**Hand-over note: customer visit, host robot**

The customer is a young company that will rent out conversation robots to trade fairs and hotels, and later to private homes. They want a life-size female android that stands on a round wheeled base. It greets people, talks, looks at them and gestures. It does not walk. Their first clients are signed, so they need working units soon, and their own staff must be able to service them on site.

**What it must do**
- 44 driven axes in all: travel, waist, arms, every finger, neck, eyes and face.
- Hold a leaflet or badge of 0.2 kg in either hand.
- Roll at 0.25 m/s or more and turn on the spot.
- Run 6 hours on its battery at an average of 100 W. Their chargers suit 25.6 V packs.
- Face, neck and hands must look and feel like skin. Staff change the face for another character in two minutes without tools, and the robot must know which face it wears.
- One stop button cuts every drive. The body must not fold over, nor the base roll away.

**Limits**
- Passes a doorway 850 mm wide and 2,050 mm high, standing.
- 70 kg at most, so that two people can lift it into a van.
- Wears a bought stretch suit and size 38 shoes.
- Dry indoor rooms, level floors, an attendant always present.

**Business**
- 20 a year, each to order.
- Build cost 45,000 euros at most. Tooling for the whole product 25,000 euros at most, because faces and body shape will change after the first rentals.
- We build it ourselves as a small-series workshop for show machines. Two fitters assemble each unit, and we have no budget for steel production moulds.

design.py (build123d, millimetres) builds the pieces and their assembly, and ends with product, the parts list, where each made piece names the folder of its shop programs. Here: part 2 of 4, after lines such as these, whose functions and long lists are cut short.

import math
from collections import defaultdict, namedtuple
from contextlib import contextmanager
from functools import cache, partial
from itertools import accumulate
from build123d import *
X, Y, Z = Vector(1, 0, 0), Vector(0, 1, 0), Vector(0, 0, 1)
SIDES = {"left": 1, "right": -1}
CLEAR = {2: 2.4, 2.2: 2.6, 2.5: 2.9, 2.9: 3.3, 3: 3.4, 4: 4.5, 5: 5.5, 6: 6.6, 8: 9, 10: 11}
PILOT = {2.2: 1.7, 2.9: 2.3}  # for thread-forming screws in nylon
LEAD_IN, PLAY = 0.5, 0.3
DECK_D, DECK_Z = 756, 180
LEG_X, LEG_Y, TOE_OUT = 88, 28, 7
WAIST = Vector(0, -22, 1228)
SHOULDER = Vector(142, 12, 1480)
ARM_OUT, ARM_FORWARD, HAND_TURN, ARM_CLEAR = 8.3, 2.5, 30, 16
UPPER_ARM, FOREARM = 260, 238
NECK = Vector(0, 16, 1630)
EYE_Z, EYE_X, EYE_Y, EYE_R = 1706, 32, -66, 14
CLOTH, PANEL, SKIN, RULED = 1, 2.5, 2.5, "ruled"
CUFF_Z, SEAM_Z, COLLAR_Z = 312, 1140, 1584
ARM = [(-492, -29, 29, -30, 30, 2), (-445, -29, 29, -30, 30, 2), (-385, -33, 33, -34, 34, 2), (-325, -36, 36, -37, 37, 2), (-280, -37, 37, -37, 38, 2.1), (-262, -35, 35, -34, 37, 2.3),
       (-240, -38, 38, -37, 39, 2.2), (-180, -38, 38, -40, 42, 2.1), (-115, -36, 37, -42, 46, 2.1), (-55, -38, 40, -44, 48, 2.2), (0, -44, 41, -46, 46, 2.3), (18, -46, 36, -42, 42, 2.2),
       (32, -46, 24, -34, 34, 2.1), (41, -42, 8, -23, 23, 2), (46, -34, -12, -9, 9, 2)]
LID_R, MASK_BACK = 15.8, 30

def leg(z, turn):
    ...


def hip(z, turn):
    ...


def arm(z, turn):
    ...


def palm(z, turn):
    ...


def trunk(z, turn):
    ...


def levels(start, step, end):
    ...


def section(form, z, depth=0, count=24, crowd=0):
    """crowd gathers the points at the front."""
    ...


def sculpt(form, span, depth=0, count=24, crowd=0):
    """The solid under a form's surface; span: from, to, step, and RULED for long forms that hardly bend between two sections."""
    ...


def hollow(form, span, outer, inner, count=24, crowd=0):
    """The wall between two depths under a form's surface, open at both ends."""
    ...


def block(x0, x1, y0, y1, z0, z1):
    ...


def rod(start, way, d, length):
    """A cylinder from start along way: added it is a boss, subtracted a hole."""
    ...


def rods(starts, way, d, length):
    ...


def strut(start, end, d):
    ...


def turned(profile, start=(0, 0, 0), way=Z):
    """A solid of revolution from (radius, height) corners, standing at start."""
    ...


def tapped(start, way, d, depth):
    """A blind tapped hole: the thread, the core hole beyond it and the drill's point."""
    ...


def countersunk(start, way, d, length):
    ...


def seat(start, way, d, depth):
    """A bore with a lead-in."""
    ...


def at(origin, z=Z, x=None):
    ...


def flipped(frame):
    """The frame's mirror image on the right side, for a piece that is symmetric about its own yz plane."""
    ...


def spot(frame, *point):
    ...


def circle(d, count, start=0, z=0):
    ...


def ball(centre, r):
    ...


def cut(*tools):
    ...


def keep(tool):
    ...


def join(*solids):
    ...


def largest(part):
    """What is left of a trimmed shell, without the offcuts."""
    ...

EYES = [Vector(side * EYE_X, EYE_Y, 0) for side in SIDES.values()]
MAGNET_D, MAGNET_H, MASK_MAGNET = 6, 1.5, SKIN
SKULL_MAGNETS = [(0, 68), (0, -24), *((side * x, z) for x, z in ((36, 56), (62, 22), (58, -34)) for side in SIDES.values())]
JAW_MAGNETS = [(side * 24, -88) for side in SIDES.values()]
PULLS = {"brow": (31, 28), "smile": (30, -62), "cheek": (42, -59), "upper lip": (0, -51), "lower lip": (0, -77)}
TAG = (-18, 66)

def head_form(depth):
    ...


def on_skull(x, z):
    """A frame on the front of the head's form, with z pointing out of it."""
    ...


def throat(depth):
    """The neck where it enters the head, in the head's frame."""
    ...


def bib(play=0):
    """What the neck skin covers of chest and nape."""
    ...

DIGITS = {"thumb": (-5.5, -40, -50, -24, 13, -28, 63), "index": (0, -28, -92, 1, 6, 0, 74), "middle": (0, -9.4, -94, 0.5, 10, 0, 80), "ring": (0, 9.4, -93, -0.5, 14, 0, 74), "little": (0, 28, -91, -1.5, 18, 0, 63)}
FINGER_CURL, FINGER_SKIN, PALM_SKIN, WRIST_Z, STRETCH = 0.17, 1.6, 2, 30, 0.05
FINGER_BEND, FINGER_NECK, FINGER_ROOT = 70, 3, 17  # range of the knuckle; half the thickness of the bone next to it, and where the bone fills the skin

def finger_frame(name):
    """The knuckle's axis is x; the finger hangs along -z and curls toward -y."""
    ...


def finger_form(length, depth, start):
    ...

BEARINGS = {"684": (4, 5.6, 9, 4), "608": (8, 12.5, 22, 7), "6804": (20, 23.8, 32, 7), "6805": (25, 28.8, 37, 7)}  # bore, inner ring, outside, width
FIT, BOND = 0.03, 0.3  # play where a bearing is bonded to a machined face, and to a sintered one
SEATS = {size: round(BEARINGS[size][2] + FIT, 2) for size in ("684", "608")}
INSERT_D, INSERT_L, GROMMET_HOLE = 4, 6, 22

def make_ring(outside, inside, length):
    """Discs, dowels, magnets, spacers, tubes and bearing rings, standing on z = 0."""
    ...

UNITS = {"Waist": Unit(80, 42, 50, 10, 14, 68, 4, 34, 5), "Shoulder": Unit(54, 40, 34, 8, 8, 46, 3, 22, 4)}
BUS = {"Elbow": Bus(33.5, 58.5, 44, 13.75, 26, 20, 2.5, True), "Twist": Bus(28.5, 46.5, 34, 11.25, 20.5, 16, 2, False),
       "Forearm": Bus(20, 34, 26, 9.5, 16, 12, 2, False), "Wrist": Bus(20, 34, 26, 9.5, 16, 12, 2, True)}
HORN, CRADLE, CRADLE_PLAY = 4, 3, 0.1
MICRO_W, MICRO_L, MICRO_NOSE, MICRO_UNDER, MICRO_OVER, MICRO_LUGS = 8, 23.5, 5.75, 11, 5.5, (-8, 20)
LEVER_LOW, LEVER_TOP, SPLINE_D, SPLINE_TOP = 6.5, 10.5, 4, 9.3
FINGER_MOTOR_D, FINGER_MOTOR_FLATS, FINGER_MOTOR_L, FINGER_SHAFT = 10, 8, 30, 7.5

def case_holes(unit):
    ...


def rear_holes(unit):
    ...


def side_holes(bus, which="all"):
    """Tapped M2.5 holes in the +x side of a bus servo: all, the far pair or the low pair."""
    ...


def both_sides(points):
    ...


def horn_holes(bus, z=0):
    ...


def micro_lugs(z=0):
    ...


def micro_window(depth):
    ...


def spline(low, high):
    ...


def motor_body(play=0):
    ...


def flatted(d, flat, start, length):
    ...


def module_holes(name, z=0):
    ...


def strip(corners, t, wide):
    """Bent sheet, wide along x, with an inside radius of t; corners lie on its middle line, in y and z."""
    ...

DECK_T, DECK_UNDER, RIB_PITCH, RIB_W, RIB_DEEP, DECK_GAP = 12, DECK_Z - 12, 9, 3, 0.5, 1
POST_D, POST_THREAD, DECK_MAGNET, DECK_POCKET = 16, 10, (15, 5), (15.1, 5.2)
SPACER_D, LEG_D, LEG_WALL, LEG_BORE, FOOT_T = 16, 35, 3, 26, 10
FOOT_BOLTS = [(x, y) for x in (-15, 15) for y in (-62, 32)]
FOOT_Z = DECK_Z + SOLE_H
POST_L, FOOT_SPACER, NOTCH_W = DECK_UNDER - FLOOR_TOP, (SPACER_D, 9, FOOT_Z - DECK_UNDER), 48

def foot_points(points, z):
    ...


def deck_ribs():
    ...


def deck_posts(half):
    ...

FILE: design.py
@cache
def make_deck(half):
    """half: -1 in front of the seam, 1 behind it. The top is z = 0. Notches under the soles let it slide out from under the standing figure."""
    middles = foot_points([(0, max(half * y for _, y in FOOT_BOLTS) * half)], 0)
    with BuildPart() as deck:
        with BuildSketch():
            Circle(DECK_D / 2)
            with Locations((0, LEG_Y + half * (DECK_GAP + DECK_D) / 2)):
                Rectangle(2 * DECK_D, DECK_D, mode=Mode.INTERSECT)
            with Locations(*((p.X, LEG_Y) for p in middles)):
                RectangleRounded(NOTCH_W, 2 * (abs(middles[0].Y - LEG_Y) + SPACER_D / 2 + 4), SPACER_D / 2, mode=Mode.SUBTRACT)
        extrude(amount=-DECK_T)
        cut(*rods([p - DECK_T * Z for p in deck_posts(half)], Z, *DECK_POCKET))
        cut(*(block(-DECK_D, DECK_D, y - RIB_W / 2, y + RIB_W / 2, -RIB_DEEP, 1) for y in deck_ribs()))
    return deck.part


# ---- Leg frame, waist and chest frame
WAIST_UNIT, SHOULDER_UNIT = UNITS["Waist"], UNITS["Shoulder"]
CHEEK_T, CHEEK_H, CHEEK_BOLT, CROSS_X, CROSS_Y, CROSS_H, CROSS_WALL, CROSS_R = 8, 68, 25, 48, 30, 50, 8, 6
CHEEK_GAP = WAIST_UNIT.proud - CHEEK_T
CHEEK_FEET, CHEEK_THREAD = [Vector(side * CHEEK_BOLT, -CHEEK_H, CHEEK_T / 2) for side in SIDES.values()], 12
YOKE_TOP = WAIST.Z - CHEEK_H
PELVIS_T, PELVIS_Z = 6, YOKE_TOP - CHEEK_T - WAIST_UNIT.proud
LEG_TUBE = (LEG_D, LEG_D - 2 * LEG_WALL, PELVIS_Z - FOOT_Z - FOOT_T)
CHEST_Z, CHEST_X, CHEST_T, CHEST_Y, CHEST_DEEP, SHELF_Z, FLANGE = WAIST.Z + CHEEK_H, 93, 3, -15, 110, 1409, 24
FLANGE_BOLTS, FLANGE_BOLT_Z, SIDE_T = (-40, 40), 15, 5
CHEST_TABS = [Vector(side * x, y, CHEST_Z + CHEST_T) for x, y in ((45, -65), (78, 32)) for side in SIDES.values()]
CHEST_WAYS, ARM_WAY = [Vector(side * 56, 24, 0) for side in SIDES.values()], Vector(CHEST_X, SHOULDER.Y - 8, SHELF_Z + 22)
CONVERTER = at((CHEST_X, CHEST_Y, 1352), -X, Y)
COMPUTER, SPEAKER, ADAPTER = Pos(0, WAIST.Y, CHEST_Z + CHEST_T), Pos(0, -56, SHELF_Z), at((0, -36, SHELF_Z - CHEST_T), -Z, X)


@cache
def make_foot_plate():
    with BuildPart() as plate:
        with BuildSketch():
            with Locations((0, -17)):
                RectangleRounded(52, 120, 12)
        extrude(amount=FOOT_T)
        cut(*rods([(x, y, 0) for x, y in FOOT_BOLTS], Z, CLEAR[8], FOOT_T), rod((0, 0, 0), Z, LEG_BORE, FOOT_T))
    return plate.part


@cache
def make_pelvis_plate():
    legs = [(side * LEG_X, LEG_Y - WAIST.Y, 0) for side in SIDES.values()]
    with BuildPart() as plate:
        with BuildSketch():
            Circle(WAIST_UNIT.d / 2 + 4)
            Polygon((-34, -28), (34, -28), (LEG_X + 15, legs[0][1] - 17), (LEG_X, legs[0][1] + 23), (-LEG_X, legs[0][1] + 23), (-LEG_X - 15, legs[0][1] - 17), align=None)
            with Locations(*legs):
                Circle(23)
        extrude(amount=PELVIS_T)
        cut(rod((0, 0, 0), Z, WAIST_UNIT.hub + 1, PELVIS_T), *rods(case_holes(WAIST_UNIT), Z, CLEAR[4], PELVIS_T), *rods(legs, Z, GROMMET_HOLE, PELVIS_T))
    return plate.part


def yoke_bolts(z):
    return [Vector(x * (CROSS_X + CHEEK_GAP + CHEEK_T / 2), y * CHEEK_BOLT, z) for x in (-1, 1) for y in (-1, 1)]


@cache
def make_waist_turntable():
    with BuildPart() as plate:
        with BuildSketch():
            RectangleRounded(2 * (CROSS_X + CHEEK_GAP + CHEEK_T + 3), WAIST_UNIT.d, 8)
        extrude(amount=CHEEK_T)
        cut(rod((0, 0, 0), Z, WAIST_UNIT.bore, CHEEK_T), *rods(circle(WAIST_UNIT.hub_circle, 4, 45), Z, CLEAR[5], CHEEK_T), *(countersunk(p, Z, 4, CHEEK_T) for p in yoke_bolts(0)))
    return plate.part


@cache
def make_waist_cheek(drive):
    """Its axis is z, its inner face z = 0 and its foot toward -y."""
    r = WAIST_UNIT.d / 2
    with BuildPart() as cheek:
        with BuildSketch():
            Circle(r)
            Rectangle(2 * r, CHEEK_H, align=(Align.CENTER, Align.MAX))
        extrude(amount=CHEEK_T)
        cut(*(tapped(p, Y, 4, CHEEK_THREAD) for p in CHEEK_FEET))
        if drive:
            cut(rod((0, 0, 0), Z, WAIST_UNIT.hub + 1, CHEEK_T), *(countersunk(p, Z, 4, CHEEK_T) for p in case_holes(WAIST_UNIT)))
        else:
            cut(rod((0, 0, 0), Z, SEATS["608"], CHEEK_T), *rods(circle(WAIST_UNIT.hub_circle, 4, 45), Z, 6.5, CHEEK_T))  # and ways for the driver
    return cheek.part


CROSS_FACES = [at(CROSS_X * X, X, Y), at(CROSS_Y * Y, Y, X)]


@cache
def make_waist_cross():
    with BuildPart() as cross:
        with BuildSketch():
            Rectangle(2 * CROSS_X, 2 * CROSS_Y)
            RectangleRounded(2 * (CROSS_X - CROSS_WALL), 2 * (CROSS_Y - CROSS_WALL), CROSS_R, mode=Mode.SUBTRACT)
        extrude(amount=CROSS_H / 2, both=True)
        bolts = circle(WAIST_UNIT.hub_circle, 4, 45)
        for face_frame in CROSS_FACES:
            near, far = [*rods(bolts, -Z, CLEAR[5], CROSS_WALL + 1), rod((0, 0, 0), -Z, WAIST_UNIT.bore, CROSS_WALL + 1)], [*rods(bolts, -Z, 6.5, CROSS_WALL + 1), rod((0, 0, 0), -Z, 8, CROSS_WALL + 1)]
            cut(*(hole.moved(face_frame) for hole in near), *(hole.moved(Rot(0, 0, 180) * face_frame) for hole in far))
    return cross.part


def flange_bolts(z):
    return [Vector(CHEST_X + SIDE_T, CHEST_Y + y, z) for y in FLANGE_BOLTS]


def chest_bolts():
    return [Vector(x * CHEEK_BOLT, WAIST.Y + y * (CROSS_Y + CHEEK_GAP + CHEEK_T / 2), CHEST_Z + CHEST_T) for x in (-1, 1) for y in (-1, 1)]


def tray(z, way):
    """A channel across the chest whose back lies on z and whose flanges point way (1 is up)."""
    side, half = CHEST_X - CHEST_T / 2, way * CHEST_T / 2
    channel = strip([(-side, way * FLANGE), (-side, half), (side, half), (side, way * FLANGE)], CHEST_T, CHEST_DEEP).moved(Pos(0, CHEST_Y, z) * Rot(0, 0, 90))
    return channel.cut(*(rod(p, -out, CLEAR[4], SIDE_T + CHEST_T) for p, out in both_sides(flange_bolts(z + way * FLANGE_BOLT_Z))))


@cache
def make_chest_floor():
    with BuildPart() as floor:
        add(tray(CHEST_Z, 1))
        cut(*rods(chest_bolts(), -Z, CLEAR[4], CHEST_T), *rods(CHEST_TABS, -Z, CLEAR[2.9], CHEST_T), *rods([p + CHEST_Z * Z for p in CHEST_WAYS], Z, GROMMET_HOLE, CHEST_T),
            *rods([spot(COMPUTER, p) for p in module_holes("Computer")], -Z, 3, CHEST_T))
    return floor.part


@cache
def make_chest_shelf():
    bus = BUS["Twist"]
    with BuildPart() as shelf:
        add(tray(SHELF_Z, -1))
        with BuildSketch(Plane((0, NECK.Y + 11, SHELF_Z))):
            with Locations((0, -bus.long / 2 + 1)):
                RectangleRounded(bus.wide + 14, bus.long + 6, 3)
        extrude(amount=-CHEST_T, mode=Mode.SUBTRACT)
        cut(*rods([p + SHELF_Z * Z for p in CHEST_WAYS], -Z, GROMMET_HOLE, CHEST_T), *rods([spot(NECK_FOOT, p) for p in HOUSING_BOLTS], -Z, CLEAR[2.9], CHEST_T),
            *rods([spot(SPEAKER, p) for p in module_holes("Speaker")], -Z, 3, CHEST_T), *rods([spot(ADAPTER, p) for p in module_holes("Bus adapter")], Z, 3, CHEST_T))
    return shelf.part


PITCH_UNIT = at((CHEST_X, SHOULDER.Y, SHOULDER.Z), X, Y)


@cache
def make_chest_side():
    """Its x is the figure's y and its y is up."""
    front, back, r = CHEST_Y - CHEST_DEEP / 2, CHEST_Y + CHEST_DEEP / 2, SHOULDER_UNIT.d / 2 + 3
    flat = lambda points: [(p.Y, p.Z, 0) for p in points]
    with BuildPart() as side:
        with BuildSketch():
            Polygon((front, CHEST_Z + 6), (back, CHEST_Z + 6), (SHOULDER.Y + r, SHOULDER.Z), (SHOULDER.Y - r, SHOULDER.Z), (front, SHELF_Z), align=None)
            with Locations((SHOULDER.Y, SHOULDER.Z)):
                Circle(r)
                Circle(SHOULDER_UNIT.hub / 2 + 0.5, mode=Mode.SUBTRACT)
            with Locations(*flat([ARM_WAY])):
                Circle(GROMMET_HOLE / 2, mode=Mode.SUBTRACT)
        extrude(amount=SIDE_T)
        cut(*rods(flat(flange_bolts(CHEST_Z + FLANGE_BOLT_Z) + flange_bolts(SHELF_Z - FLANGE_BOLT_Z)), Z, CLEAR[4], SIDE_T), *rods(flat(spot(PITCH_UNIT, p) for p in case_holes(SHOULDER_UNIT)), Z, CLEAR[3], SIDE_T),
            *rods(flat(spot(CONVERTER, p) for p in converter_holes()), Z, 3, SIDE_T))
    return side.part


def converter_holes():
    return [Vector(p.X, side * p.Y, 0) for p in module_holes("Converter") for side in SIDES.values()]


# ---- Arm
BRACKET_FOOT, SHOULDER_T = CHEST_X + SHOULDER_UNIT.proud - SHOULDER.X, 4
ROLL_BACK = 23
ROLL_UNIT = at((0, ROLL_BACK - SHOULDER_UNIT.long, 0), -Y, X)
SPACER_L = 1.5
Yoke = namedtuple("Yoke", "front back drop t r")  # inner faces of the cheeks, of the web, thickness, radius of the cheeks
YOKES = {"Shoulder": Yoke(ROLL_BACK - SHOULDER_UNIT.long - SHOULDER_UNIT.proud, 29.5, 33, 4, 17), "Elbow": Yoke(-26, 26, 26, 3, 14), "Wrist": Yoke(-17, 17, 18, 2, 10)}
WEB_SCREWS = {"Elbow": 13, "Wrist": 10}
TWIST = Pos(0, 0, -68)
TWIST_TOP, TWIST_FLANGE, TWIST_FLANGE_T, TWIST_CIRCLE, TWIST_BORE, TWIST_FLOOR = -YOKES["Shoulder"].drop - YOKES["Shoulder"].t, 42, 6, 32, 20.5, 3
TWIST_BEARINGS, TWIST_HOUSING = (-52, -66), 47  # their lower faces; they carry the arm, and the servo only turns it
ELBOW = at((YOKES["Elbow"].back, 0, -UPPER_ARM), X, Y)
FOREARM_TWIST = at((0, 0, -112), -Z, -X)
WRIST = at((0, YOKES["Wrist"].back, 0), Y, -X)
TUBE_D, TUBE_BORE, TUBE_TOP, TUBE_L, SLEEVE_L, SLEEVE_WALL, TUBE_BOLT, SPOT_FACE = 25, 21, -110, 100, 22, 3.5, 11, 1.25
SPINDLE_D, SPINDLE_BORE, SPINDLE_L, SPINDLE_FLOOR, SPINDLE_BOLT, COLUMN_D = 20, 16.5, 93, 3, 9, 24
SPINDLE_END = FOREARM + FOREARM_TWIST.position.Z - SPINDLE_L  # above the wrist
WRIST_BEARING = SPINDLE_END + 19


@cache
def make_shoulder_bracket():
    """Its x is upright on the figure; the foot bears on the pitch unit, the back carries the roll unit."""
    half, r = SHOULDER_T / 2, YOKES["Shoulder"].r + 1
    with BuildPart() as bracket:
        add(strip([(-r, BRACKET_FOOT + half), (ROLL_BACK + half, BRACKET_FOOT + half), (ROLL_BACK + half, r)], SHOULDER_T, 2 * r))
        fillet([e for e in bracket.edges().filter_by(GeomType.LINE) if abs(e.length - SHOULDER_T) < 0.01 and (e.center().Z > r - 0.1 or e.center().Y < 0.1 - r)], r - 2)
        cut(*rods(circle(SHOULDER_UNIT.hub_circle, 4, 45, BRACKET_FOOT), Z, CLEAR[4], SHOULDER_T), rod((0, 0, BRACKET_FOOT), Z, 8.5, SHOULDER_T))
        cut(*rods([spot(ROLL_UNIT, p) for p in rear_holes(SHOULDER_UNIT)], Y, CLEAR[3], SHOULDER_T), rod((0, ROLL_BACK, 0), Y, 4, SHOULDER_T))
    return bracket.part


@cache
def make_yoke(name):
    """A bent fork whose axis is y."""
    front, back, drop, t, r = YOKES[name]
    with BuildPart() as yoke:
        add(strip([(front - t / 2, r + 1), (front - t / 2, -drop - t / 2), (back + t / 2, -drop - t / 2), (back + t / 2, r + 1)], t, 2 * r))
        with BuildSketch(Plane.XZ):
            Circle(r)
            Rectangle(2 * r, 2 * drop, align=(Align.CENTER, Align.MAX))
        extrude(amount=50, both=True, mode=Mode.INTERSECT)
        across = at((0, front, 0), -Y, X)
        if name == "Shoulder":
            cut(*(hole.moved(across) for hole in rods(circle(SHOULDER_UNIT.hub_circle, 4, 45), Z, CLEAR[4], t)), rod((0, back, 0), Y, SEATS["684"], t), *rods(circle(TWIST_CIRCLE, 4, 45, -drop), -Z, CLEAR[4], t))
        else:
            cut(*(hole.moved(across) for hole in rods(horn_holes(BUS[name], t), -Z, CLEAR[BUS[name].screw], back - front + 2 * t)), *rods(web_screws(name), -Z, CLEAR[2.9], t))
    return yoke.part


def web_screws(name):
    return [Vector(0, side * WEB_SCREWS[name], -YOKES[name].drop) for side in SIDES.values()]


def cradle(bus, which):
    """Walls and floor round a bus servo, in the servo's frame: under it for a twist, round its far end for a bend."""
    x, far, back = bus.wide / 2, bus.long - bus.nose, -HORN - bus.deep
    y0, y1, z0, z1 = (-bus.nose, far, back - 4, back + bus.deep / 2) if which == "low" else (far - 11, far + 5, back, -HORN)
    return block(-x - CRADLE, x + CRADLE, y0, y1, z0, z1).cut(block(-x - CRADLE_PLAY, x + CRADLE_PLAY, -bus.nose, far, back, 0), *(rod(p, way, CLEAR[2.5], CRADLE) for p, way in both_sides(side_holes(bus, which))))


def sleeve(start, way, d, bolt, bolt_d, length=SLEEVE_L):
    """A socket for a tube that ends at start, with its cross bolt."""
    outside, start = d + 2 * SLEEVE_WALL, Vector(start)
    spots = [rod(start + way * bolt + side * (outside / 2 - SPOT_FACE) * X, side * X, 2.3 * bolt_d, 3) for side in SIDES.values()]
    return rod(start - way, way, outside, length + 1).cut(seat(start + way * length, -way, d + PLAY, length), rod(start + way * bolt - outside * X, X, CLEAR[bolt_d], 2 * outside), *spots)


def twist_hub_profile():
    bore, ring, _, wide = BEARINGS["6805"]
    r, end, stop, under = (bore - FIT) / 2, TWIST.position.Z, TWIST_BEARINGS[0] + wide, TWIST_TOP - TWIST_FLANGE_T
    return [(r - LEAD_IN, end), (r, end + LEAD_IN), (r, stop), (ring / 2 - 0.4, stop), (ring / 2 - 0.4, under), (TWIST_FLANGE / 2, under), (TWIST_FLANGE / 2, TWIST_TOP)]


@cache
def make_twist_hub():
    end = TWIST.position.Z
    with BuildPart() as hub:
        add(turned([(0, end), *twist_hub_profile(), (TWIST_BORE / 2, TWIST_TOP), (TWIST_BORE / 2, end + TWIST_FLOOR), (0, end + TWIST_FLOOR)]))
        cut(*rods(horn_holes(BUS["Twist"], end), Z, CLEAR[2], TWIST_FLOOR), *rods(circle(TWIST_CIRCLE, 4, 45, TWIST_TOP), -Z, 4, TWIST_FLANGE_T))
    return hub.part


@cache
def make_twist_socket():
    """The servo slides in from behind, under the housing of the two bearings."""
    *_, outside, wide = BEARINGS["6805"]
    bus, (upper, lower) = BUS["Twist"], TWIST_BEARINGS
    x, top, foot = bus.wide / 2 + CRADLE_PLAY, upper + wide, TWIST.position.Z - HORN - bus.deep / 2
    with BuildPart() as socket:
        add(rod(top * Z, -Z, TWIST_HOUSING, top - foot))
        cut(block(-x, x, -40, 40, lower - 1.5, foot), seat(top * Z, -Z, outside + BOND, top - lower), rod(top * Z, -Z, outside - 4, top - lower + 2))
        join(cradle(bus, "low").moved(TWIST), sleeve(TUBE_TOP * Z, -Z, TUBE_D, TUBE_BOLT, 4))
    return socket.part


@cache
def make_tube(length):
    with BuildPart() as tube:
        add(make_ring(TUBE_D, TUBE_BORE, length))
        cut(*rods([(-TUBE_D, 0, z) for z in (TUBE_BOLT, length - TUBE_BOLT)], X, CLEAR[4], 2 * TUBE_D))
    return tube.part


@cache
def make_elbow_socket():
    with BuildPart() as socket:
        add(cradle(BUS["Elbow"], "far").moved(ELBOW))
        join(sleeve((TUBE_TOP - TUBE_L) * Z, Z, TUBE_D, TUBE_BOLT, 4))
    return socket.part


@cache
def make_forearm_socket():
    yoke, bus = YOKES["Elbow"], BUS["Forearm"]
    top, floor = -yoke.drop - yoke.t, FOREARM_TWIST.position.Z + HORN + bus.deep + 3
    with BuildPart() as socket:
        add(cradle(bus, "low").moved(FOREARM_TWIST))
        join(rod(top * Z, -Z, COLUMN_D, top - floor), block(-WEB_SCREWS["Elbow"] - 5, WEB_SCREWS["Elbow"] + 5, -7, 7, top, top - 12))
        cut(*rods([(side * WEB_SCREWS["Elbow"], 0, top) for side in SIDES.values()], -Z, PILOT[2.9], 12), rod(top * Z, -Z, 14, top - floor + 4))
    return socket.part


SPINDLE_R = (SPINDLE_D - FIT) / 2
SPINDLE_PROFILE = [(0, 0), (SPINDLE_R, 0), (SPINDLE_R, SPINDLE_L - LEAD_IN), (SPINDLE_R - LEAD_IN, SPINDLE_L), (SPINDLE_BORE / 2, SPINDLE_L), (SPINDLE_BORE / 2, SPINDLE_FLOOR), (0, SPINDLE_FLOOR)]


@cache
def make_forearm_spindle():
    with BuildPart() as spindle:
        add(turned(SPINDLE_PROFILE))
        cut(*rods(horn_holes(BUS["Forearm"]), Z, CLEAR[2], SPINDLE_FLOOR), rod((-SPINDLE_D, 0, SPINDLE_L - SPINDLE_BOLT), X, CLEAR[3], 2 * SPINDLE_D))
    return spindle.part


@cache
def make_wrist_socket():
    bus = BUS["Wrist"]
    far = bus.long - bus.nose
    with BuildPart() as socket:
        add(cradle(bus, "far").moved(WRIST))
        join(Solid.extrude(Face(section(palm, WRIST_Z, PALM_SKIN, 32)), (far - WRIST_Z) * Z), rod(far * Z, Z, SPINDLE_D + 2 * SLEEVE_WALL, SPINDLE_END - far))
        join(sleeve(SPINDLE_END * Z, Z, SPINDLE_D, SPINDLE_BOLT, 3, WRIST_BEARING - SPINDLE_END - 1), make_ring(BEARINGS["6804"][1] - 0.2, SPINDLE_D + PLAY, 3).translate((WRIST_BEARING - 3) * Z))
        cut(rod((0, 18.5, far), Z, 6, 6))
    return socket.part


# ---- Hand
MOTOR_PITCH, MOTOR_Z, LUG_W, KNUCKLE_R, KNUCKLE_PIN, BOBBIN_D, BOBBIN_FLANGE = 11.5, -62, 5, 4.5, 10, 5.4, 8
TENDON, TENDON_GRIP = 0.6, 0.65  # braided polyethylene, and the share of its pull that is left after the guides
GUIDE, GUIDE_L, PALM_RAIL, THUMB_GUIDE = Vector(5.6, 0, MOTOR_Z - 5), 50, 33.5, 23  # the pin over which the tendons turn from the bobbins to the fingers
COVER_FACE, COVER_LIP, BED_PLAY = -7.2, -3, 0.1
HAND_BOARD = (56, 30, 1, ((0, -23.5), (0, 23.5)), 2.7)
HAND_BOARD_AT = at((8.3, MOTOR_PITCH / 2, -49), X, Y)
HAND_PLUGS = [(-11, 12), (-11, 0), (-11, -12), (11, -12), (11, 0), (11, 12)]  # five fingers, then the bus
TENDON_WAYS = {-1: -3.5, 1: 4}  # flexor and extensor


def motor_frame(name):
    """The thumb's motor is turned end for end, so that its bobbin lies above its knuckle too."""
    y = (list(DIGITS).index(name) - 2) * MOTOR_PITCH
    return at((0, y, MOTOR_Z + FINGER_MOTOR_L), Z, X) if name == "thumb" else at((0, y, MOTOR_Z), -Z, X)


def lead_hole(name):
    return spot(motor_frame(name), FINGER_MOTOR_FLATS / 2, 0, 2.5 - FINGER_MOTOR_L)


def tendon_way(name, way):
    """Where a tendon enters its guide, and where it meets the knuckle."""
    side, knuckle = way * (KNUCKLE_R + TENDON / 2), finger_frame(name)
    return spot(knuckle, 0, side, THUMB_GUIDE + 1) if name == "thumb" else Vector(TENDON_WAYS[way], knuckle.position.Y, -76), spot(knuckle, 0, side, 1)


def motor_beds():
    return [motor_body(BED_PLAY).moved(motor_frame(name)) for name in DIGITS]


def cover_screws():
    return [Vector(COVER_FACE, side * 5, -27.5) for side in SIDES.values()] + [Vector(COVER_FACE, 0, -80)]


@cache
def make_palm_frame_left():
    top, half = -YOKES["Wrist"].drop - YOKES["Wrist"].t, 2 * MOTOR_PITCH + 6
    bosses, window = [spot(HAND_BOARD_AT, x, y, 0) for x, y in HAND_BOARD[3]], BOBBIN_FLANGE / 2 + PLAY
    with BuildPart() as frame:
        add(block(COVER_FACE + 2, 8, -14, 14, top, -31.5))
        join(block(PLAY, 5.8, -half, half, -30, -58), block(-4, 7.8, 3 - PALM_RAIL, PALM_RAIL - 3, -57, MOTOR_Z - FINGER_SHAFT), block(6, 7.8, -half + 4, half - 4, -66, -80),
             *(block(-4, 5.8, side * (PALM_RAIL - 3), side * PALM_RAIL, -60, -83) for side in SIDES.values()), block(COVER_FACE + 2, 7, -31, 31, -77, -83), *rods(bosses, -X, 5, 5.6))
        for name in DIGITS:
            tongue = block(-LUG_W / 2, LUG_W / 2, -KNUCKLE_R, KNUCKLE_R, 0, KNUCKLE_R + 2).fuse(rod(-LUG_W / 2 * X, X, 2 * KNUCKLE_R, LUG_W))
            stalk = block(-KNUCKLE_PIN / 2, KNUCKLE_PIN / 2, -FINGER_NECK, FINGER_NECK, KNUCKLE_R + 0.5, THUMB_GUIDE - 1 if name == "thumb" else 13)
            join(tongue.fuse(stalk).cut(rod(-LUG_W * X, X, 2 + PLAY, 2 * LUG_W)).moved(finger_frame(name)))
        join(block(-5, 5.8, -half - 5, -half + 1, -31, -43), block(-2, 2, -6.8, 6.8, THUMB_GUIDE - 3, THUMB_GUIDE).moved(finger_frame("thumb")))
        cut(*motor_beds(), block(-9, PLAY, -half + 0.5, half - 0.5, -31.6, MOTOR_Z - BED_PLAY), rod(GUIDE + PALM_RAIL * Y, -Y, 2.1, GUIDE_L + 0.5))
        cut(*(block(-9, window if name == "thumb" else 9, -window, window, 0, FINGER_SHAFT).moved(motor_frame(name)) for name in DIGITS))
        cut(*(strut(*tendon_way(name, way), 1.5) for name in DIGITS for way in (-1, 1)))
        cut(*rods([p - YOKES["Wrist"].t * Z for p in web_screws("Wrist")], -Z, PILOT[2.9], 8.5), *rods(bosses, -X, PILOT[2.2], 6.5), *rods(cover_screws(), X, PILOT[2.2], 8))
        cut(*rods([lead_hole(name) for name in DIGITS], X, 2.8, 4))
    return frame.part


@cache
def make_palm_cover():
    """Its x runs across the palm, so that it serves both hands."""
    half = 2 * MOTOR_PITCH + 5
    with BuildPart() as cover:
        add(block(-half, half, COVER_FACE + 1, -PLAY, -35, -48))
        join(block(-10, 10, COVER_FACE, COVER_FACE + 2, -24, -84))
        cut(*(tool.moved(Rot(0, 0, 90)) for tool in [*motor_beds(), *rods(cover_screws(), X, CLEAR[2.2], 2)]))
        cut(*(block(side * 2 * MOTOR_PITCH, side * half, COVER_LIP, 0, 0, MOTOR_Z) for side in SIDES.values()))  # the outer lips end in a land
    return cover.part


@cache
def make_finger_bone(length):
    """Both tendons run round the lug and into the floor of the fork, and are knotted in the cross hole."""
    with BuildPart() as bone:
        add(finger_form(length, FINGER_SKIN - STRETCH, FINGER_ROOT))
        join(rod(-KNUCKLE_PIN / 2 * X, X, 2 * KNUCKLE_R, KNUCKLE_PIN), block(-KNUCKLE_PIN / 2, KNUCKLE_PIN / 2, -FINGER_NECK, FINGER_NECK, 0, -FINGER_ROOT - 2))
        cut(block(-LUG_W / 2 - PLAY, LUG_W / 2 + PLAY, -9, 9, 9, -KNUCKLE_R - 1), rod(-KNUCKLE_PIN * X, X, 1.95, 2 * KNUCKLE_PIN), rod((0, -10, -10), Y, 2.2, 20), rod((0, 0, 0), -Z, 1.5, 10))
    return bone.part


@cache
def make_bobbin():
    """Each tendon is drawn taut through a slit in the outer flange, and knotted."""
    rim = BOBBIN_FLANGE / 2
    with BuildPart() as bobbin:
        add(turned([(0, 0.5), (rim, 0.5), (rim, 1.5), (BOBBIN_D / 2, 2), (BOBBIN_D / 2, 5.5), (rim, 6), (rim, FINGER_SHAFT - 0.5), (0, FINGER_SHAFT - 0.5)]))
        cut(flatted(3.1, 2.6, 0, FINGER_SHAFT), *(block(-0.35, 0.35, side * BOBBIN_D / 2, side * rim, 5, FINGER_SHAFT) for side in SIDES.values()))
    return bobbin.part


# ---- Neck
NECK_FOOT = Pos(0, NECK.Y, SHELF_Z)
NECK_YAW = Pos(0, 0, 11) * Rot(0, 0, 180)
HOUSING_BOLTS = [Vector(x * 27, y, 0) for x in (-1, 1) for y in (-16, 16)]
NECK_SEAT, STAGE_FLOOR, STAGE_TOP, NECK_CRANK, CRANK_T = 15, 28, 79, 22, 3
NECK_SERVO = at((BUS["Twist"].wide / 2, BUS["Twist"].deep / 2 + HORN, STAGE_FLOOR + BUS["Twist"].long - BUS["Twist"].nose), Y, X)
FORK_DROP, EAR, EAR_T, EAR_R, NECK_CROSS, NECK_CROSS_H, NECK_CROSS_BORE = 21, 13, 4, 8, 11.5, 12, 10.5

NECK_TUBE = NECK.Z - FORK_DROP - 4 - SHELF_Z - STAGE_TOP
BALL_D, BALL_L, ROD_END_D, ROD_END_W = 8, 10, 12, 4
HEAD_STUD = Vector(22, 22, 0)
HEAD_FLOOR, PLATE_X, PLATE_T = 18, 19.5, 3
HEAD_BASE_SCREWS = [Vector(PLATE_X, y, HEAD_FLOOR + 3.5) for y in (-16, 26)]


@cache
def make_neck_housing():
    *_, outside, wide = BEARINGS["6805"]
    bus = BUS["Twist"]
    x, far = bus.wide / 2, bus.long - bus.nose
    with BuildPart() as housing:
        with BuildSketch():
            with Locations((0, -7)):
                RectangleRounded(64, 60, 6)
        extrude(amount=NECK_SEAT - 5)
        join(rod((0, 0, 0), Z, outside + 8, NECK_SEAT + wide), block(-x - CRADLE, x + CRADLE, -bus.nose, far, -10, -HORN - bus.deep).moved(NECK_YAW))
        cut(block(-x - CRADLE_PLAY, x + CRADLE_PLAY, -bus.nose - PLAY, far + PLAY, -HORN, -60).moved(NECK_YAW), rod((0, 0, 0), Z, outside - 4, NECK_SEAT), seat((0, 0, NECK_SEAT + wide), -Z, outside + BOND, wide),
            *rods(HOUSING_BOLTS, Z, PILOT[2.9], NECK_SEAT), *(rod(p, way, CLEAR[2.5], CRADLE).moved(NECK_YAW) for p, way in both_sides(side_holes(bus, "low"))))
    return housing.part


@cache
def make_neck_stage():
    bore, ring, _, wide = BEARINGS["6805"]
    bus, foot, spigot = BUS["Twist"], NECK_YAW.position.Z, (bore - BOND) / 2
    with BuildPart() as stage:
        add(turned([(0, foot), (spigot - LEAD_IN, foot), (spigot, foot + LEAD_IN), (spigot, NECK_SEAT + wide), (ring / 2, NECK_SEAT + wide), (ring / 2, STAGE_FLOOR), (0, STAGE_FLOOR)]))
        join(block(-bus.wide - CRADLE, bus.wide + CRADLE, -bus.deep / 2, bus.deep / 2, STAGE_FLOOR - 4, STAGE_TOP), sleeve(STAGE_TOP * Z, Z, TUBE_D, TUBE_BOLT, 4))
        cut(block(-bus.wide - CRADLE_PLAY, bus.wide + CRADLE_PLAY, -bus.deep, bus.deep, STAGE_FLOOR, STAGE_FLOOR + bus.long + PLAY), rod((0, 0, foot + 3), Z, 20.6, STAGE_TOP), *rods(horn_holes(bus, foot), Z, CLEAR[2], 3))
        cut(*(rod(p, way, CLEAR[2.5], CRADLE) for p, way in both_sides([spot(NECK_SERVO, p) for p in side_holes(bus)])))
    return stage.part


@cache
def make_neck_crank():
    bus = BUS["Twist"]
    with BuildPart() as crank:
        with BuildSketch():
            Circle(bus.horn / 2 + 1)
            with Locations((0, NECK_CRANK / 2)):
                SlotCenterToCenter(NECK_CRANK, 9, rotation=90)
        extrude(amount=CRANK_T)
        cut(*rods(horn_holes(bus), Z, CLEAR[2], CRANK_T), rod(NECK_CRANK * Y, Z, 3, CRANK_T))
    return crank.part


def fork_ear(way, reach):
    """An ear on the side way, with its bearing seat; reach is the way to its root."""
    across = way.cross(Z)
    root = Solid.extrude(Face(Wire.make_polygon([way * EAR + across * s * EAR_R + reach * k for s, k in ((-1, 0), (1, 0), (1, 1), (-1, 1))])), way * EAR_T)
    return root.fuse(rod(way * EAR, way, 2 * EAR_R, EAR_T)).cut(seat(way * (EAR + EAR_T), -way, SEATS["684"], EAR_T))


@cache
def make_neck_fork():
    with BuildPart() as fork:
        add(rod(-FORK_DROP * Z, -Z, 2 * (EAR + EAR_T + 2), 4))
        join(*(fork_ear(side * X, -FORK_DROP * Z) for side in SIDES.values()), sleeve(-(FORK_DROP + 4) * Z, -Z, TUBE_D, TUBE_BOLT, 4))
        cut(rod(-FORK_DROP * Z, -Z, 16, 5))
    return fork.part


@cache
def make_neck_cross():
    with BuildPart() as cross:
        Box(2 * NECK_CROSS, 2 * NECK_CROSS, NECK_CROSS_H)
        cut(rod(-NECK_CROSS_H * Z, Z, NECK_CROSS_BORE, 2 * NECK_CROSS_H), *(rod(way * NECK_CROSS, -way, 4, NECK_CROSS) for way in (X, Y, -X, -Y)))
    return cross.part


@cache
def make_head_base():
    stud = HEAD_STUD.X - BALL_L / 2
    with BuildPart() as base:
        add(block(-PLATE_X, PLATE_X, -22, 38, HEAD_FLOOR, HEAD_FLOOR + 7))
        join(*(fork_ear(side * Y, HEAD_FLOOR * Z) for side in SIDES.values()), *(block(side * 6, side * stud, EAR + EAR_T, HEAD_STUD.Y + 4.5, -4.5, HEAD_FLOOR) for side in SIDES.values()))
        cut(rod(HEAD_FLOOR * Z, Z, 16, 7), *(rod(p, -way, PILOT[2.9], 10) for p, way in both_sides(HEAD_BASE_SCREWS)), *(rod(p, -way, INSERT_D, INSERT_L + 1.5) for p, way in both_sides([Vector(stud, HEAD_STUD.Y, 0)])))
    return base.part


def rod_ends():
    """Centres of the left push rod's balls, from the foot of the neck."""
    return spot(NECK_SERVO, NECK_CRANK, 0, CRANK_T + BALL_L / 2), HEAD_STUD + (NECK.Z - SHELF_Z) * Z


@cache
def make_push_rod():
    """A turnbuckle rod with a rod end on each tip, the upper turned square to the lower."""
    low, high = rod_ends()
    length = (high - low).length
    with BuildPart() as link:
        add(rod(5 * Z, Z, 3, length - 10))
        for z, axis, way in ((0, Y, Z), (length, X, -Z)):
            join(rod(z * Z - axis * ROD_END_W / 2, axis, ROD_END_D, ROD_END_W), rod(z * Z + 7 * way, way, 5, 12))
            cut(ball(z * Z, BALL_D / 2 + 0.05))
    return link.part


@cache
def make_rod_ball():
    with BuildPart() as part:
        add(ball((0, 0, 0), BALL_D / 2))
        join(rod(-BALL_L / 2 * Z, Z, 4.2, BALL_L))
        cut(rod(-BALL_L * Z, Z, 3.1, 2 * BALL_L))
    return part.part


# ---- Inside the head; heights from the eye line
PLATE_OUT = PLATE_X + PLATE_T
PLATE = [(-66, -54), (-50, -58), (-12, -58), (-6, -59.5), (45, -59.5), (60, -42), (76, -24), (76, 54), (-66, 54), (-66, 26), (-35, 26), (-35, 15), (-24, 11), (-24, -20), (-66, -22)]
LID_LINK, SHORT_LINK, LONG_CRANK, SHORT_CRANK, LID_LEVER, LID_SLOPE = 50, 28, 19, 8, 128, 27
LINK_T, LINK_W, LINK_HOLE, LINK_PLAY, JAW_HOLE = 2, 6, 3.2, 0.1, 4.1
LINK_BUSH, EYE_BUSH = ((LINK_HOLE - 0.05, 2.3, length) for length in (LINK_T + 2 * LINK_PLAY, 3.5))  # a screw clamps the bush, and the link or the eye turns on it
EYE_AXIS = Vector(0, EYE_Y, 0)
LID_PIN = Vector(0, -LONG_CRANK, 0).rotate(Axis.X, -LID_LEVER)
LID_RUN = Vector(0, LID_LINK, 0).rotate(Axis.X, LID_SLOPE)
SLOTS = {"brow": (-52, 34), "lid": (EYE_Y + LID_RUN.Y, LID_RUN.Z), "cheek": (-54, -33), "smile": (-44, -47), "rear": (-7, -33)}  # the rear one tilts the eyes on the left, and works the jaw on the right
TILT_PIN = Vector(0, SLOTS["rear"][0] - LONG_CRANK, SLOTS["rear"][1] + SHORT_LINK)
JAW_PIN, JAW_PIVOT = Vector(0, SLOTS["rear"][0] - SHORT_CRANK, SLOTS["rear"][1] - SHORT_LINK), Vector(0, 10, -46)
LEVER_IN, LEVER_OUT = PLATE_OUT + LEVER_LOW, PLATE_OUT + LEVER_TOP
FRAME_SCREWS = [Vector(PLATE_X, y, 48) for y in (-58, -46)]
BARS = [at((0, -28, 49), Z, X), at((0, 42, 49), Z, X), at((0, 70, 10), Y, X)]
BAR, BAR_SCREWS = 10, (-10, 10)
FACE_BOARD = (80, 52, 1.6, tuple((x, y) for x in BAR_SCREWS for y in (-35, 35)), 3.2)
FACE_BOARD_AT = Pos(0, 7, 49 + BAR / 2 + 3)
FACE_PLUGS = [(21, y) for y in range(-27, 28, 9)]  # on each side
FACE_INLET, FACE_TAG_PLUG = (0, 27), (0, -26)
SKULL_SCREWS = [Vector(x, -62, 48) for x in (-5, 5)]
EYE_FOOT, EYE_SPLIT, IRIS_D, PUPIL_D, CAMERA_D = -17, -4, 12.4, 4.4, 8
PAN_SERVO = at((EYE_X, EYE_Y + SHORT_LINK, EYE_FOOT + LEVER_TOP), -Z, -Y)
EYE_ARM_SCREW = Vector(EYE_X, EYE_Y + 19.5, EYE_FOOT + LEVER_TOP)
LIP_SERVOS = {"upper lip": at((-3, -70, -41), X, Y), "lower lip": at((-3, -62, -85), X, -Z)}
EYE_MAGNETS = [Vector(x, EYE_SPLIT, 0) for x in (-9, 9)]
SKULL_OUT, SKULL_IN, JAW_TOP = SKIN + 0.1, SKIN + 2.5, -72
EYE_WINDOW, MOUTH_WINDOW_TOP = (-27, 38), -42
TEMPLE_LAND, CHEEK_LAND = -56.5, (-54, -39.5)  # y of the lands in which the wall ends beside the eyes, and beside the mouth at its top and its foot


def slot_frame(name):
    return at((PLATE_OUT, *SLOTS[name]), X, -Z)


def base_screws():
    return [p + Vector(0, NECK.Y, NECK.Z - EYE_Z) for p in HEAD_BASE_SCREWS]


@cache
def make_head_plate():
    """Its x is the figure's y and its y is up."""
    flat = at((PLATE_X, 0, 0), X, Y).inverse()
    with BuildPart() as plate:
        with BuildSketch() as outline:
            Polygon(*PLATE, align=None)
            fillet(outline.vertices(), 2)
            with Locations((44, 6)):
                RectangleRounded(36, 56, 10, mode=Mode.SUBTRACT)
        extrude(amount=PLATE_T)
        for name in SLOTS:
            cut(*(tool.moved(flat * slot_frame(name)) for tool in [micro_window(PLATE_T), *rods(micro_lugs(), -Z, 2, PLATE_T)]))
        cut(*rods([(p.Y, p.Z, 0) for p in [*FRAME_SCREWS, *base_screws(), *(bar.position for bar in BARS)]], Z, CLEAR[2.9], PLATE_T), rod((JAW_PIVOT.Y, JAW_PIVOT.Z, 0), Z, JAW_HOLE, PLATE_T))
    return plate.part


@cache
def make_head_bar():
    with BuildPart() as bar:
        Box(2 * PLATE_X, BAR, BAR)
        join(*rods([(x, 0, 0) for x in BAR_SCREWS], Z, 6.5, BAR / 2 + 3))
        cut(*(rod(p, -way, PILOT[2.9], 7.5) for p, way in both_sides([PLATE_X * X])), *rods([(x, 0, BAR / 2 + 3) for x in BAR_SCREWS], -Z, PILOT[2.9], 11))
    return bar.part


def servo_seat(frame):
    join(*(boss.moved(frame) for boss in rods(micro_lugs(), -Z, 4.8, 5.5)))
    cut(*(tool.moved(frame) for tool in [micro_window(MICRO_UNDER + 0.5), *rods(micro_lugs(), -Z, PILOT[2.2], 6)]))


@cache
def make_eye_frame():
    with BuildPart() as frame:
        add(block(-PLATE_X, PLATE_X, -62, -41, 43, 54))
        join(block(-4, 4, -70, -60, -16, 43), block(-4, 4, -62, -52, 30, 44), block(-6, -3, -76.5, -63.5, -56, -8), block(-10, 10, -76, -62, -56.5, -53.5))
        servo_seat(LIP_SERVOS["upper lip"])
        cut(rod(EYE_AXIS - 6 * X, X, 3.1, 12), *(rod(p, -way, PILOT[2.9], 8) for p, way in both_sides(FRAME_SCREWS)), *rods(SKULL_SCREWS, Y, PILOT[2.9], 10))
    return frame.part


@cache
def make_eye_cradle():
    deck = PAN_SERVO.position.Z
    with BuildPart() as cradle_part:
        add(block(-43.5, 43.5, EYE_Y + 16.5, EYE_Y + 35, deck, deck + 3))
        for side in SIDES.values():
            join(block(side * 4.3, side * 8.7, EYE_Y, EYE_Y + 20, deck, 3), rod(EYE_AXIS + side * 4.3 * X, side * X, 8, 4.4))
            join(*(block(side * (EYE_X + way * 3.1), side * (EYE_X + way * 4.3), EYE_Y + 16.5, EYE_Y + 22, deck, deck - 1.5) for way in (-1, 1)))
        join(block(LEVER_IN, LEVER_OUT, EYE_Y + 33, TILT_PIN.Y, deck, deck + 3), rod(TILT_PIN + LEVER_IN * X, X, 5.5, LEVER_OUT - LEVER_IN))
        for frame in (PAN_SERVO, flipped(PAN_SERVO)):
            servo_seat(frame)
        cut(rod(EYE_AXIS - 10 * X, X, 3 + PLAY, 20), rod(TILT_PIN + LEVER_IN * X, X, PILOT[2.2], 5), *rods([p for p, _ in both_sides([EYE_ARM_SCREW])], Z, CLEAR[2.2], 4))
    return cradle_part.part


@cache
def make_eye_arm():
    """From the centre of its eye."""
    top, screw = EYE_FOOT - PLAY, EYE_ARM_SCREW - EYES[0]
    with BuildPart() as post:
        add(block(-3, 3, 0, screw.Y + 2.5, top, top - 3))
        join(rod(top * Z, -Z, 6, 3), block(-3, 3, screw.Y - 3, screw.Y + 2.5, top, screw.Z))
        cut(rod(top * Z, -Z, LINK_HOLE, 3), rod(screw, -Z, PILOT[2.2], 8))
    return post.part


@cache
def make_eye_back_left():
    with BuildPart() as back:
        add(ball((0, 0, 0), EYE_R))
        join(rod(EYE_FOOT * Z, Z, 7, 5), block(0, SHORT_CRANK, -2.4, 2.4, EYE_FOOT, EYE_FOOT + 3), rod((SHORT_CRANK, 0, EYE_FOOT), Z, 5, 7))
        cut(block(-20, 20, -20, EYE_SPLIT, -20, 20), seat(EYE_SPLIT * Y, Y, CAMERA_D + 0.1, 8), rod((0, 0, 0), Y, 6, EYE_R), *rods(EYE_MAGNETS, Y, 3.1, 1),
            rod(EYE_FOOT * Z, Z, PILOT[2.2], 7), rod((SHORT_CRANK, 0, EYE_FOOT), Z, PILOT[2.2], 5.5))
    return back.part


@cache
def make_eye_front():
    with BuildPart() as front:
        add(ball((0, 0, 0), EYE_R))
        cut(block(-20, 20, EYE_SPLIT, 20, -20, 20), rod(EYE_SPLIT * Y, -Y, CAMERA_D + 0.1, 5), rod(-10.5 * Y, -Y, IRIS_D, 5), rod((0, 0, 0), -Y, PUPIL_D + 0.2, EYE_R), *rods(EYE_MAGNETS, -Y, 3.1, 1))
    return front.part


@cache
def make_iris():
    with BuildPart() as iris:
        add(ball((0, 0, 0), EYE_R))
        keep(rod(-10.5 * Y, -Y, IRIS_D - 0.1, 5))
        cut(rod((0, 0, 0), -Y, PUPIL_D + 0.1, EYE_R + 1))
    return iris.part


@cache
def make_camera():
    with BuildPart() as camera:
        add(turned([(0, -4), (CAMERA_D / 2, -4), (CAMERA_D / 2, 8.5), (PUPIL_D / 2, 8.5), (PUPIL_D / 2, 13.6), (0, 13.6)], way=-Y))
    return camera.part


def lid_sector(low, high, outside, inside, reach):
    """Part of a hollow ball about the eye, between two angles above the line of sight."""
    wedge = Solid.extrude(Face(Wire.make_polygon([(-reach, 0, 0), *(Vector(-reach, -30, 0).rotate(Axis.X, -a) for a in levels(low, (high - low) / 4, high))])), 2 * reach * X)
    return ball((0, 0, 0), outside).cut(ball((0, 0, 0), inside)).intersect(wedge).solids()[0]


LID_EDGES, LID_W, LID_TAB = (28.5, 51.5), 12, 5
LID_MAGNET = Rot(-sum(LID_EDGES) / 2, 0, 0) * at(-(EYE_R + 0.5) * Y, -Y, X)


@cache
def make_lid_band_left():
    """From the centre of its eye."""
    hub, pin = 9 - EYE_X, LID_PIN + (LEVER_IN - EYE_X) * X
    with BuildPart() as band:
        add(lid_sector(22, 150, EYE_R + 1.4, EYE_R + 0.4, 12.5))
        with BuildSketch(Plane.YZ.offset(-EYE_R - 2.4)):
            Circle(3.5)
            Polygon((0, 0), (-7, 5), (-3, 9.5), (4, 9.5), (7, 5), align=None)
        extrude(amount=4.5)
        join(rod(hub * X, X, 7, -hub - EYE_R - 0.6), rod(pin, X, 6, LEVER_OUT - LEVER_IN), strut(LID_PIN * 0.75 - X, LID_PIN * 0.95 - X, 3.8))
        cut(ball((0, 0, 0), EYE_R + 0.4), rod(hub * X, X, 3 + PLAY, 7.3), rod(pin, X, PILOT[2.2], 5), rod(-Z, Z, 3.1, 3).moved(LID_MAGNET))
        for edge in LID_EDGES:
            front, back = (Vector(0, -EYE_R, 0).rotate(Axis.X, -edge - way) for way in (-1.3, 1.3))
            cut(Solid.extrude(Face(Wire.make_polygon([p - (LID_TAB / 2 + PLAY) * X for p in (front - 3 * Y, front, back, 1.2 * back)])), (LID_TAB + 2 * PLAY) * X))
    return largest(band.part)


@cache
def make_lid_support():
    """Two tabs are turned in; the magnet draws them into the band's two slots, which then push the lid along."""
    with BuildPart() as foil:
        add(lid_sector(LID_EDGES[0] - 0.5, LID_EDGES[1] + 0.5, LID_R, EYE_R + 0.6, LID_W / 2))
        cut(lid_sector(LID_EDGES[0] + 0.5, LID_EDGES[1] - 0.5, LID_R - 0.25, EYE_R, LID_W))
        cut(*ball((0, 0, 0), LID_R - 0.25).cut(block(-LID_TAB / 2, LID_TAB / 2, -20, 20, -20, 20)).solids())
    return foil.part


def lever_hub():
    """The hub that every face crank and lever has on its servo's spline."""
    return rod(LEVER_LOW * Z, Z, 7.4, LEVER_TOP - LEVER_LOW)


def hub_bore():
    # The bore is sintered plain and tight, and the steel spline forms its teeth as the screw draws it in
    return [spline(LEVER_LOW - 1, SPLINE_TOP), rod(LEVER_LOW * Z, Z, CLEAR[2], 5), rod(LEVER_TOP * Z, Z, 4.4, 6)]


@cache
def make_crank(reach):
    with BuildPart() as crank:
        with BuildSketch(Plane.XY.offset(LEVER_LOW)):
            with Locations((0, reach / 2)):
                SlotCenterToCenter(reach, 5, rotation=90)
        extrude(amount=LEVER_TOP - LEVER_LOW)
        join(lever_hub())
        cut(*hub_bore(), rod((0, reach, LEVER_LOW), Z, PILOT[2.2], 5))
    return crank.part


@cache
def make_link(length):
    with BuildPart() as link:
        with BuildSketch():
            with Locations((0, length / 2)):
                SlotCenterToCenter(length, LINK_W, rotation=90)
            with Locations((0, 0), (0, length)):
                Circle(LINK_HOLE / 2, mode=Mode.SUBTRACT)
        extrude(amount=LINK_T)
    return link.part


def lever_servo(name):
    return LIP_SERVOS[name] if name in LIP_SERVOS else slot_frame(name)


@cache
def make_lever(name):
    """Its magnet draws the mate in the mask into a cup, whose wall then moves the skin. Drawn in the head's frame, on the left."""
    servo, tip = lever_servo(name), on_skull(*PULLS[name])
    with BuildPart() as lever:
        add(lever_hub().moved(servo))
        join(strut(spot(servo, 0, 0, (LEVER_LOW + LEVER_TOP) / 2), spot(tip, 0, 0, -MASK_MAGNET - 3.8) + 2.6 * (name in LIP_SERVOS) * X, 3.6), rod(-(MASK_MAGNET + 0.5) * Z, -Z, MAGNET_D + 2.3, 4.4).moved(tip))
        cut(*(tool.moved(servo) for tool in [*hub_bore(), rod((0, 0, 0), Z, 15, LEVER_LOW - PLAY)]), rod(-(MASK_MAGNET + 2 * MAGNET_H) * Z, Z, MAGNET_D + PLAY, 6).moved(tip))
        mouth_of_cup = Wire.make_circle(MAGNET_D / 2 + 0.1, Plane.XY.offset(-MASK_MAGNET - MAGNET_H - 0.05)).moved(tip)
        cut(Solid.extrude(Face(mouth_of_cup), -4 * Y))  # the mask comes on from the front
    return lever.part


def skull_wall():
    return head_form(SKULL_OUT).cut(head_form(SKULL_IN))


def magnet_seats(places):
    join(*(rod(-(SKULL_OUT + 1) * Z, -Z, MAGNET_D + 4, 3.5).moved(on_skull(*place)) for place in places))
    cut(*(rod(-(MASK_MAGNET + MAGNET_H) * Z, Z, MAGNET_D + 0.2, 5).moved(on_skull(*place)) for place in places))


def screw_posts(starts, way, form_solid, length=60):
    """Posts from starts to a shell's wall, and the counterbored holes through them."""
    join(*(post.intersect(form_solid).solids()[0] for post in rods(starts, way, 9, length)))
    cut(*rods(starts, way, CLEAR[2.9], 3), *rods([p + 3 * way for p in starts], way, 6.2, length))


@cache
def make_skull():
    with BuildPart() as shell:
        add(skull_wall())
        cut(block(-90, 90, MASK_BACK, 120, -120, 120), block(-90, 90, -120, 120, -120, JAW_TOP + 6), block(-51, 51, -120, 60, -120, MOUTH_WINDOW_TOP).cut(block(-60, 60, -20, 70, -130, 0)),
            *(block(side * 9, side * 53, -120, -45, *EYE_WINDOW) for side in SIDES.values()))
        cheek = [(-120, MOUTH_WINDOW_TOP), *zip(CHEEK_LAND, (MOUTH_WINDOW_TOP, JAW_TOP + 5)), (-120, JAW_TOP + 5)]
        cut(Solid.extrude(Face(Wire.make_polygon([(-90, y, z) for y, z in cheek])), 180 * X), *(block(side * 30, side * 90, -120, TEMPLE_LAND, *EYE_WINDOW) for side in SIDES.values()))
        cut(throat(-2))
        magnet_seats(SKULL_MAGNETS)
        cut(rod(-(SKULL_IN - 0.8) * Z, -Z, 16.4, 3).moved(on_skull(*TAG)))
        screw_posts(SKULL_SCREWS, -Y, head_form(SKULL_OUT + 1))
    return largest(shell.part)


def cap_screws():
    return [spot(BARS[2], x, 0, BAR / 2 + 3) for x in BAR_SCREWS]


@cache
def make_skull_cap():
    with BuildPart() as cap:
        add(head_form(0))
        cut(head_form(3))
        cut(block(-90, 90, -120, MASK_BACK + PLAY, -120, 120))
        cut(throat(CLOTH + SKIN))
        screw_posts(cap_screws(), Y, head_form(1.5))
    return largest(cap.part)


@cache
def make_jaw():
    inside = head_form(SKULL_OUT + 1)
    with BuildPart() as jaw:
        add(skull_wall())
        keep(block(-60, 60, -120, -40, -120, JAW_TOP))
        cut(block(-7, 14, -120, -70, JAW_TOP, -87))
        arms = []
        for side in SIDES.values():
            outline = [(JAW_PIVOT.Y, JAW_PIVOT.Z + 6), (JAW_PIN.Y - 3, JAW_PIN.Z + 4), (-52, -80), (-52, -104), (-40, -104), (-34, -82), (JAW_PIVOT.Y + 3, JAW_PIVOT.Z - 6)]
            arms.append(Solid.extrude(Face(Wire.make_polygon([(side * LEVER_IN, y, z) for y, z in outline])), side * (LEVER_OUT - LEVER_IN) * X))
        join(*(part.intersect(inside).solids()[0] for part in [*arms, block(-6, -3, -73, -39, -110, -78.5), block(-45, 45, -77, -66, JAW_TOP - 1, JAW_TOP + 1)]))
        join(*(rod(JAW_PIVOT + side * LEVER_IN * X, side * X, 15, LEVER_OUT - LEVER_IN) for side in SIDES.values()))
        servo_seat(LIP_SERVOS["lower lip"])
        magnet_seats(JAW_MAGNETS)
        cut(*(seat(JAW_PIVOT + side * LEVER_OUT * X, -side * X, SEATS["684"], 5) for side in SIDES.values()), rod(JAW_PIN - LEVER_IN * X, -X, PILOT[2.2], 5))
    return largest(jaw.part)


@cache
def make_teeth(high):
    """Eight teeth on a plate; z = 0 is the plate's back."""
    with BuildPart() as arch:
        with BuildSketch():
            Ellipse(19, 16)
            Rectangle(40, 20, align=(Align.CENTER, Align.MIN), mode=Mode.SUBTRACT)
        extrude(amount=1.5)
        for angle, wide in ((12, 7.2), (34, 6), (54, 5.4), (74, 5)):
            for side in SIDES.values():
                a = math.radians(side * angle)
                with BuildSketch(Plane.XY.offset(1)):
                    with Locations(Location((17 * math.sin(a), -14.2 * math.cos(a)), side * angle * 0.9)):
                        RectangleRounded(wide - 0.7, 2.6, 1)
                extrude(amount=high - 1)
    return arch.part


# ---- Body panels under the suit
Clamp = namedtuple("Clamp", "x y z d")
Panel = namedtuple("Panel", "form span count split clamps")
PANEL_OUT, PANEL_IN, PANEL_GAP, POST = CLOTH + 0.1, CLOTH + PANEL, 0.3, 8.5
WRIST_CLAMP = WRIST_BEARING + BEARINGS["6804"][3] / 2 - UPPER_ARM - FOREARM
WRIST_WAY = Vector(8, 21, WRIST_CLAMP)
PANELS = {"Shin": Panel(leg, (CUFF_Z + 4, 626, 7), 24, LEG_Y, [Clamp(LEG_X, LEG_Y, z, LEG_D) for z in (400, 580)]),
          "Thigh": Panel(leg, (627, 928, 7), 32, LEG_Y, [Clamp(LEG_X, LEG_Y, z, LEG_D) for z in (690, 880)]),
          "Hip": Panel(hip, (929, 1176, 6), 32, LEG_Y, [Clamp(LEG_X, LEG_Y, z, LEG_D) for z in (975, 1085)]),
          "Upper arm": Panel(arm, (16 - UPPER_ARM, -52, 4.5), 24, 0, [Clamp(0, 0, z, TUBE_D) for z in (-143, -177)]),
          "Forearm": Panel(arm, (WRIST_Z + 3 - UPPER_ARM - FOREARM, -16 - UPPER_ARM, 4.5), 24, 0, [Clamp(0, 0, -UPPER_ARM - 68, COLUMN_D), Clamp(0, 0, WRIST_CLAMP, BEARINGS["6804"][2])])}
CHEST_SPAN, CHEST_POSTS = (1264, 1546, 9), [Vector(side * 82, SHOULDER.Y, 1524) for side in SIDES.values()]
CAP_Z, CROTCH_RIB = 14, (940, 974)


def clamp_screws(clamp):
    return [Vector(clamp.x + side * (clamp.d / 2 + 4.6), clamp.y, clamp.z) for side in SIDES.values()]


def post_holes(starts, half):
    """Screws go from the back panel into the front one."""
    if half > 0:
        cut(*rods(starts, Y, CLEAR[2.9], 4), *rods([p + 4 * Y for p in starts], Y, 6, 200))
    else:
        cut(*rods(starts, -Y, PILOT[2.9], 11))


@cache
def make_panel_left(name, half):
    """half: -1 the front, 1 the back. The two clamp the limb's tube between them."""
    form, span, count, split, clamps = PANELS[name]
    middle = sculpt(form, span, (PANEL_OUT + PANEL_IN) / 2, count)
    with BuildPart() as panel:
        add(hollow(form, span, PANEL_OUT, PANEL_IN, count))
        for c in clamps:
            web = block(c.x - c.d / 2 - 4, c.x + c.d / 2 + 4, c.y - 200, c.y + 200, c.z - 1.25, c.z + 1.25)
            saddle = web.fuse(rod((c.x, c.y, c.z - 5), Z, c.d + 6, 10), *rods([p - 200 * Y for p in clamp_screws(c)], Y, POST, 400))
            join(saddle.intersect(middle).solids()[0])
        if form is not arm:  # a trough and a rib from saddle to saddle
            low, high = clamps
            rib = block(low.x - PANEL / 2, low.x + PANEL / 2, low.y, half * 200, low.z, high.z)
            join(rib.intersect(middle).solids()[0], rod(low[:3], Z, low.d + 6, high.z - low.z))
            cut(rod(Vector(low[:3]) + 5 * Z, Z, low.d + 1, high.z - low.z - 10))
        if name == "Hip":  # the wall runs out flat at the crotch, and ends in a rib along the seam
            join(block(-1, PANEL_GAP + PANEL, -200, 200, *CROTCH_RIB).intersect(middle).solids()[0])
        keep(block(PANEL_GAP if name == "Hip" else -300, 300, split + half * PANEL_GAP, half * 300, -600, 1300))
        cut(*(rod((c.x, c.y, c.z - 6), Z, c.d, 12) for c in clamps))
        post_holes([p for c in clamps for p in clamp_screws(c)], half)
        if name == "Forearm" and half > 0:
            cut(rod(WRIST_WAY - 6 * Z, Z, 5.5, 12))
        if form is arm and half < 0:  # the crook of the elbow
            cut(Solid.extrude(Face(Wire.make_polygon([(-50, y, z - UPPER_ARM) for y, z in ((1, 14), (-48, 74), (-48, -74), (1, -14))])), 100 * X))
    return largest(panel.part)


@cache
def make_chest_panel(half):
    middle = sculpt(trunk, CHEST_SPAN, (PANEL_OUT + PANEL_IN) / 2, 48, 0.3)
    tabs = [p for p in CHEST_TABS if half * (p.Y - SHOULDER.Y) > 0]
    with BuildPart() as panel:
        add(hollow(trunk, CHEST_SPAN, PANEL_OUT, PANEL_IN, 48, 0.3))
        posts = [rod(p - 100 * Y, Y, POST, 200).fuse(block(p.X - 2, p.X + 2, -88, 112, p.Z, p.Z + 40)) for p in CHEST_POSTS]  # each with a web up to the shoulder
        inner = [*posts, *(block(p.X - 6, p.X + 6, p.Y - half * 5, half * 200, p.Z, p.Z + 9) for p in tabs)]
        join(*(part.intersect(middle).solids()[0] for part in inner))
        keep(block(-300, 300, SHOULDER.Y + half * PANEL_GAP, half * 300, 1200, 1600))
        cut(bib(0.05))
        cut(Solid.extrude(Face(section(trunk, CHEST_SPAN[1], (PANEL_OUT + PANEL_IN) / 2, 48, 0.3)).translate(Z), -2 * PANEL_IN * Z))  # the rim at the neck ends in a land
        cut(*(rod((side * 103, SHOULDER.Y, SHOULDER.Z - 20), side * X, 176, 60) for side in SIDES.values()))  # room for the arms
        post_holes(CHEST_POSTS, half)
        cut(*rods(tabs, Z, PILOT[2.9], 9))
        if half < 0:  # sound holes
            for x in (-18, -6, 6, 18):
                cut(*rods([(x, -80, SHELF_Z + z) for z in (7, 19)], -Y, 6, 120))
        else:  # vents: air comes in at the waist, and leaves here through the knit
            cut(*(block(x - 3, x + 3, 60, 120, z, z + 36) for x in levels(-48, 16, 48) for z in (1352, 1436)))
    return largest(panel.part)


def cap_bolts():
    return [p for p in (spot(ROLL_UNIT, q) for q in case_holes(SHOULDER_UNIT)) if p.Z > CAP_Z]


@cache
def make_shoulder_cap_left():
    span, tilt = (0, ARM[-1][0] - 2, 3), Rot(0, -ARM_OUT, 0)
    front = ROLL_UNIT.position.Y
    with BuildPart() as cap:
        add(sculpt(arm, span, PANEL_OUT).moved(tilt))
        cut(sculpt(arm, (-1, span[1] - PANEL, 3), PANEL_IN).moved(tilt))
        join(block(-50, 50, front, front - 3, 0, 60).intersect(sculpt(arm, span, PANEL_OUT + 1).moved(tilt)).solids()[0])
        keep(block(-28, 60, -60, 60, CAP_Z, 60))
        cut(block(-30, -5, -60, 60, 0, 60).cut(rod(-30 * X, X, 72, 30)))  # it turns inside the armhole
        cut(rod((0, front, 0), -Y, SHOULDER_UNIT.hub + 1, 4), *rods(cap_bolts(), -Y, CLEAR[3], 3), *rods([p - 3 * Y for p in cap_bolts()], -Y, 6.4, 40))
    return largest(cap.part)


# ---- Putting it together: every copy gets its place, its body and its step
places, bodies, steps = defaultdict(list), defaultdict(list), [[]]
joins, joints, drives, loops, couples, slings, bends, tools = ([] for _ in range(8))
HERE = Location()


def numbers(vector):
    return [round(v, 4) for v in vector]
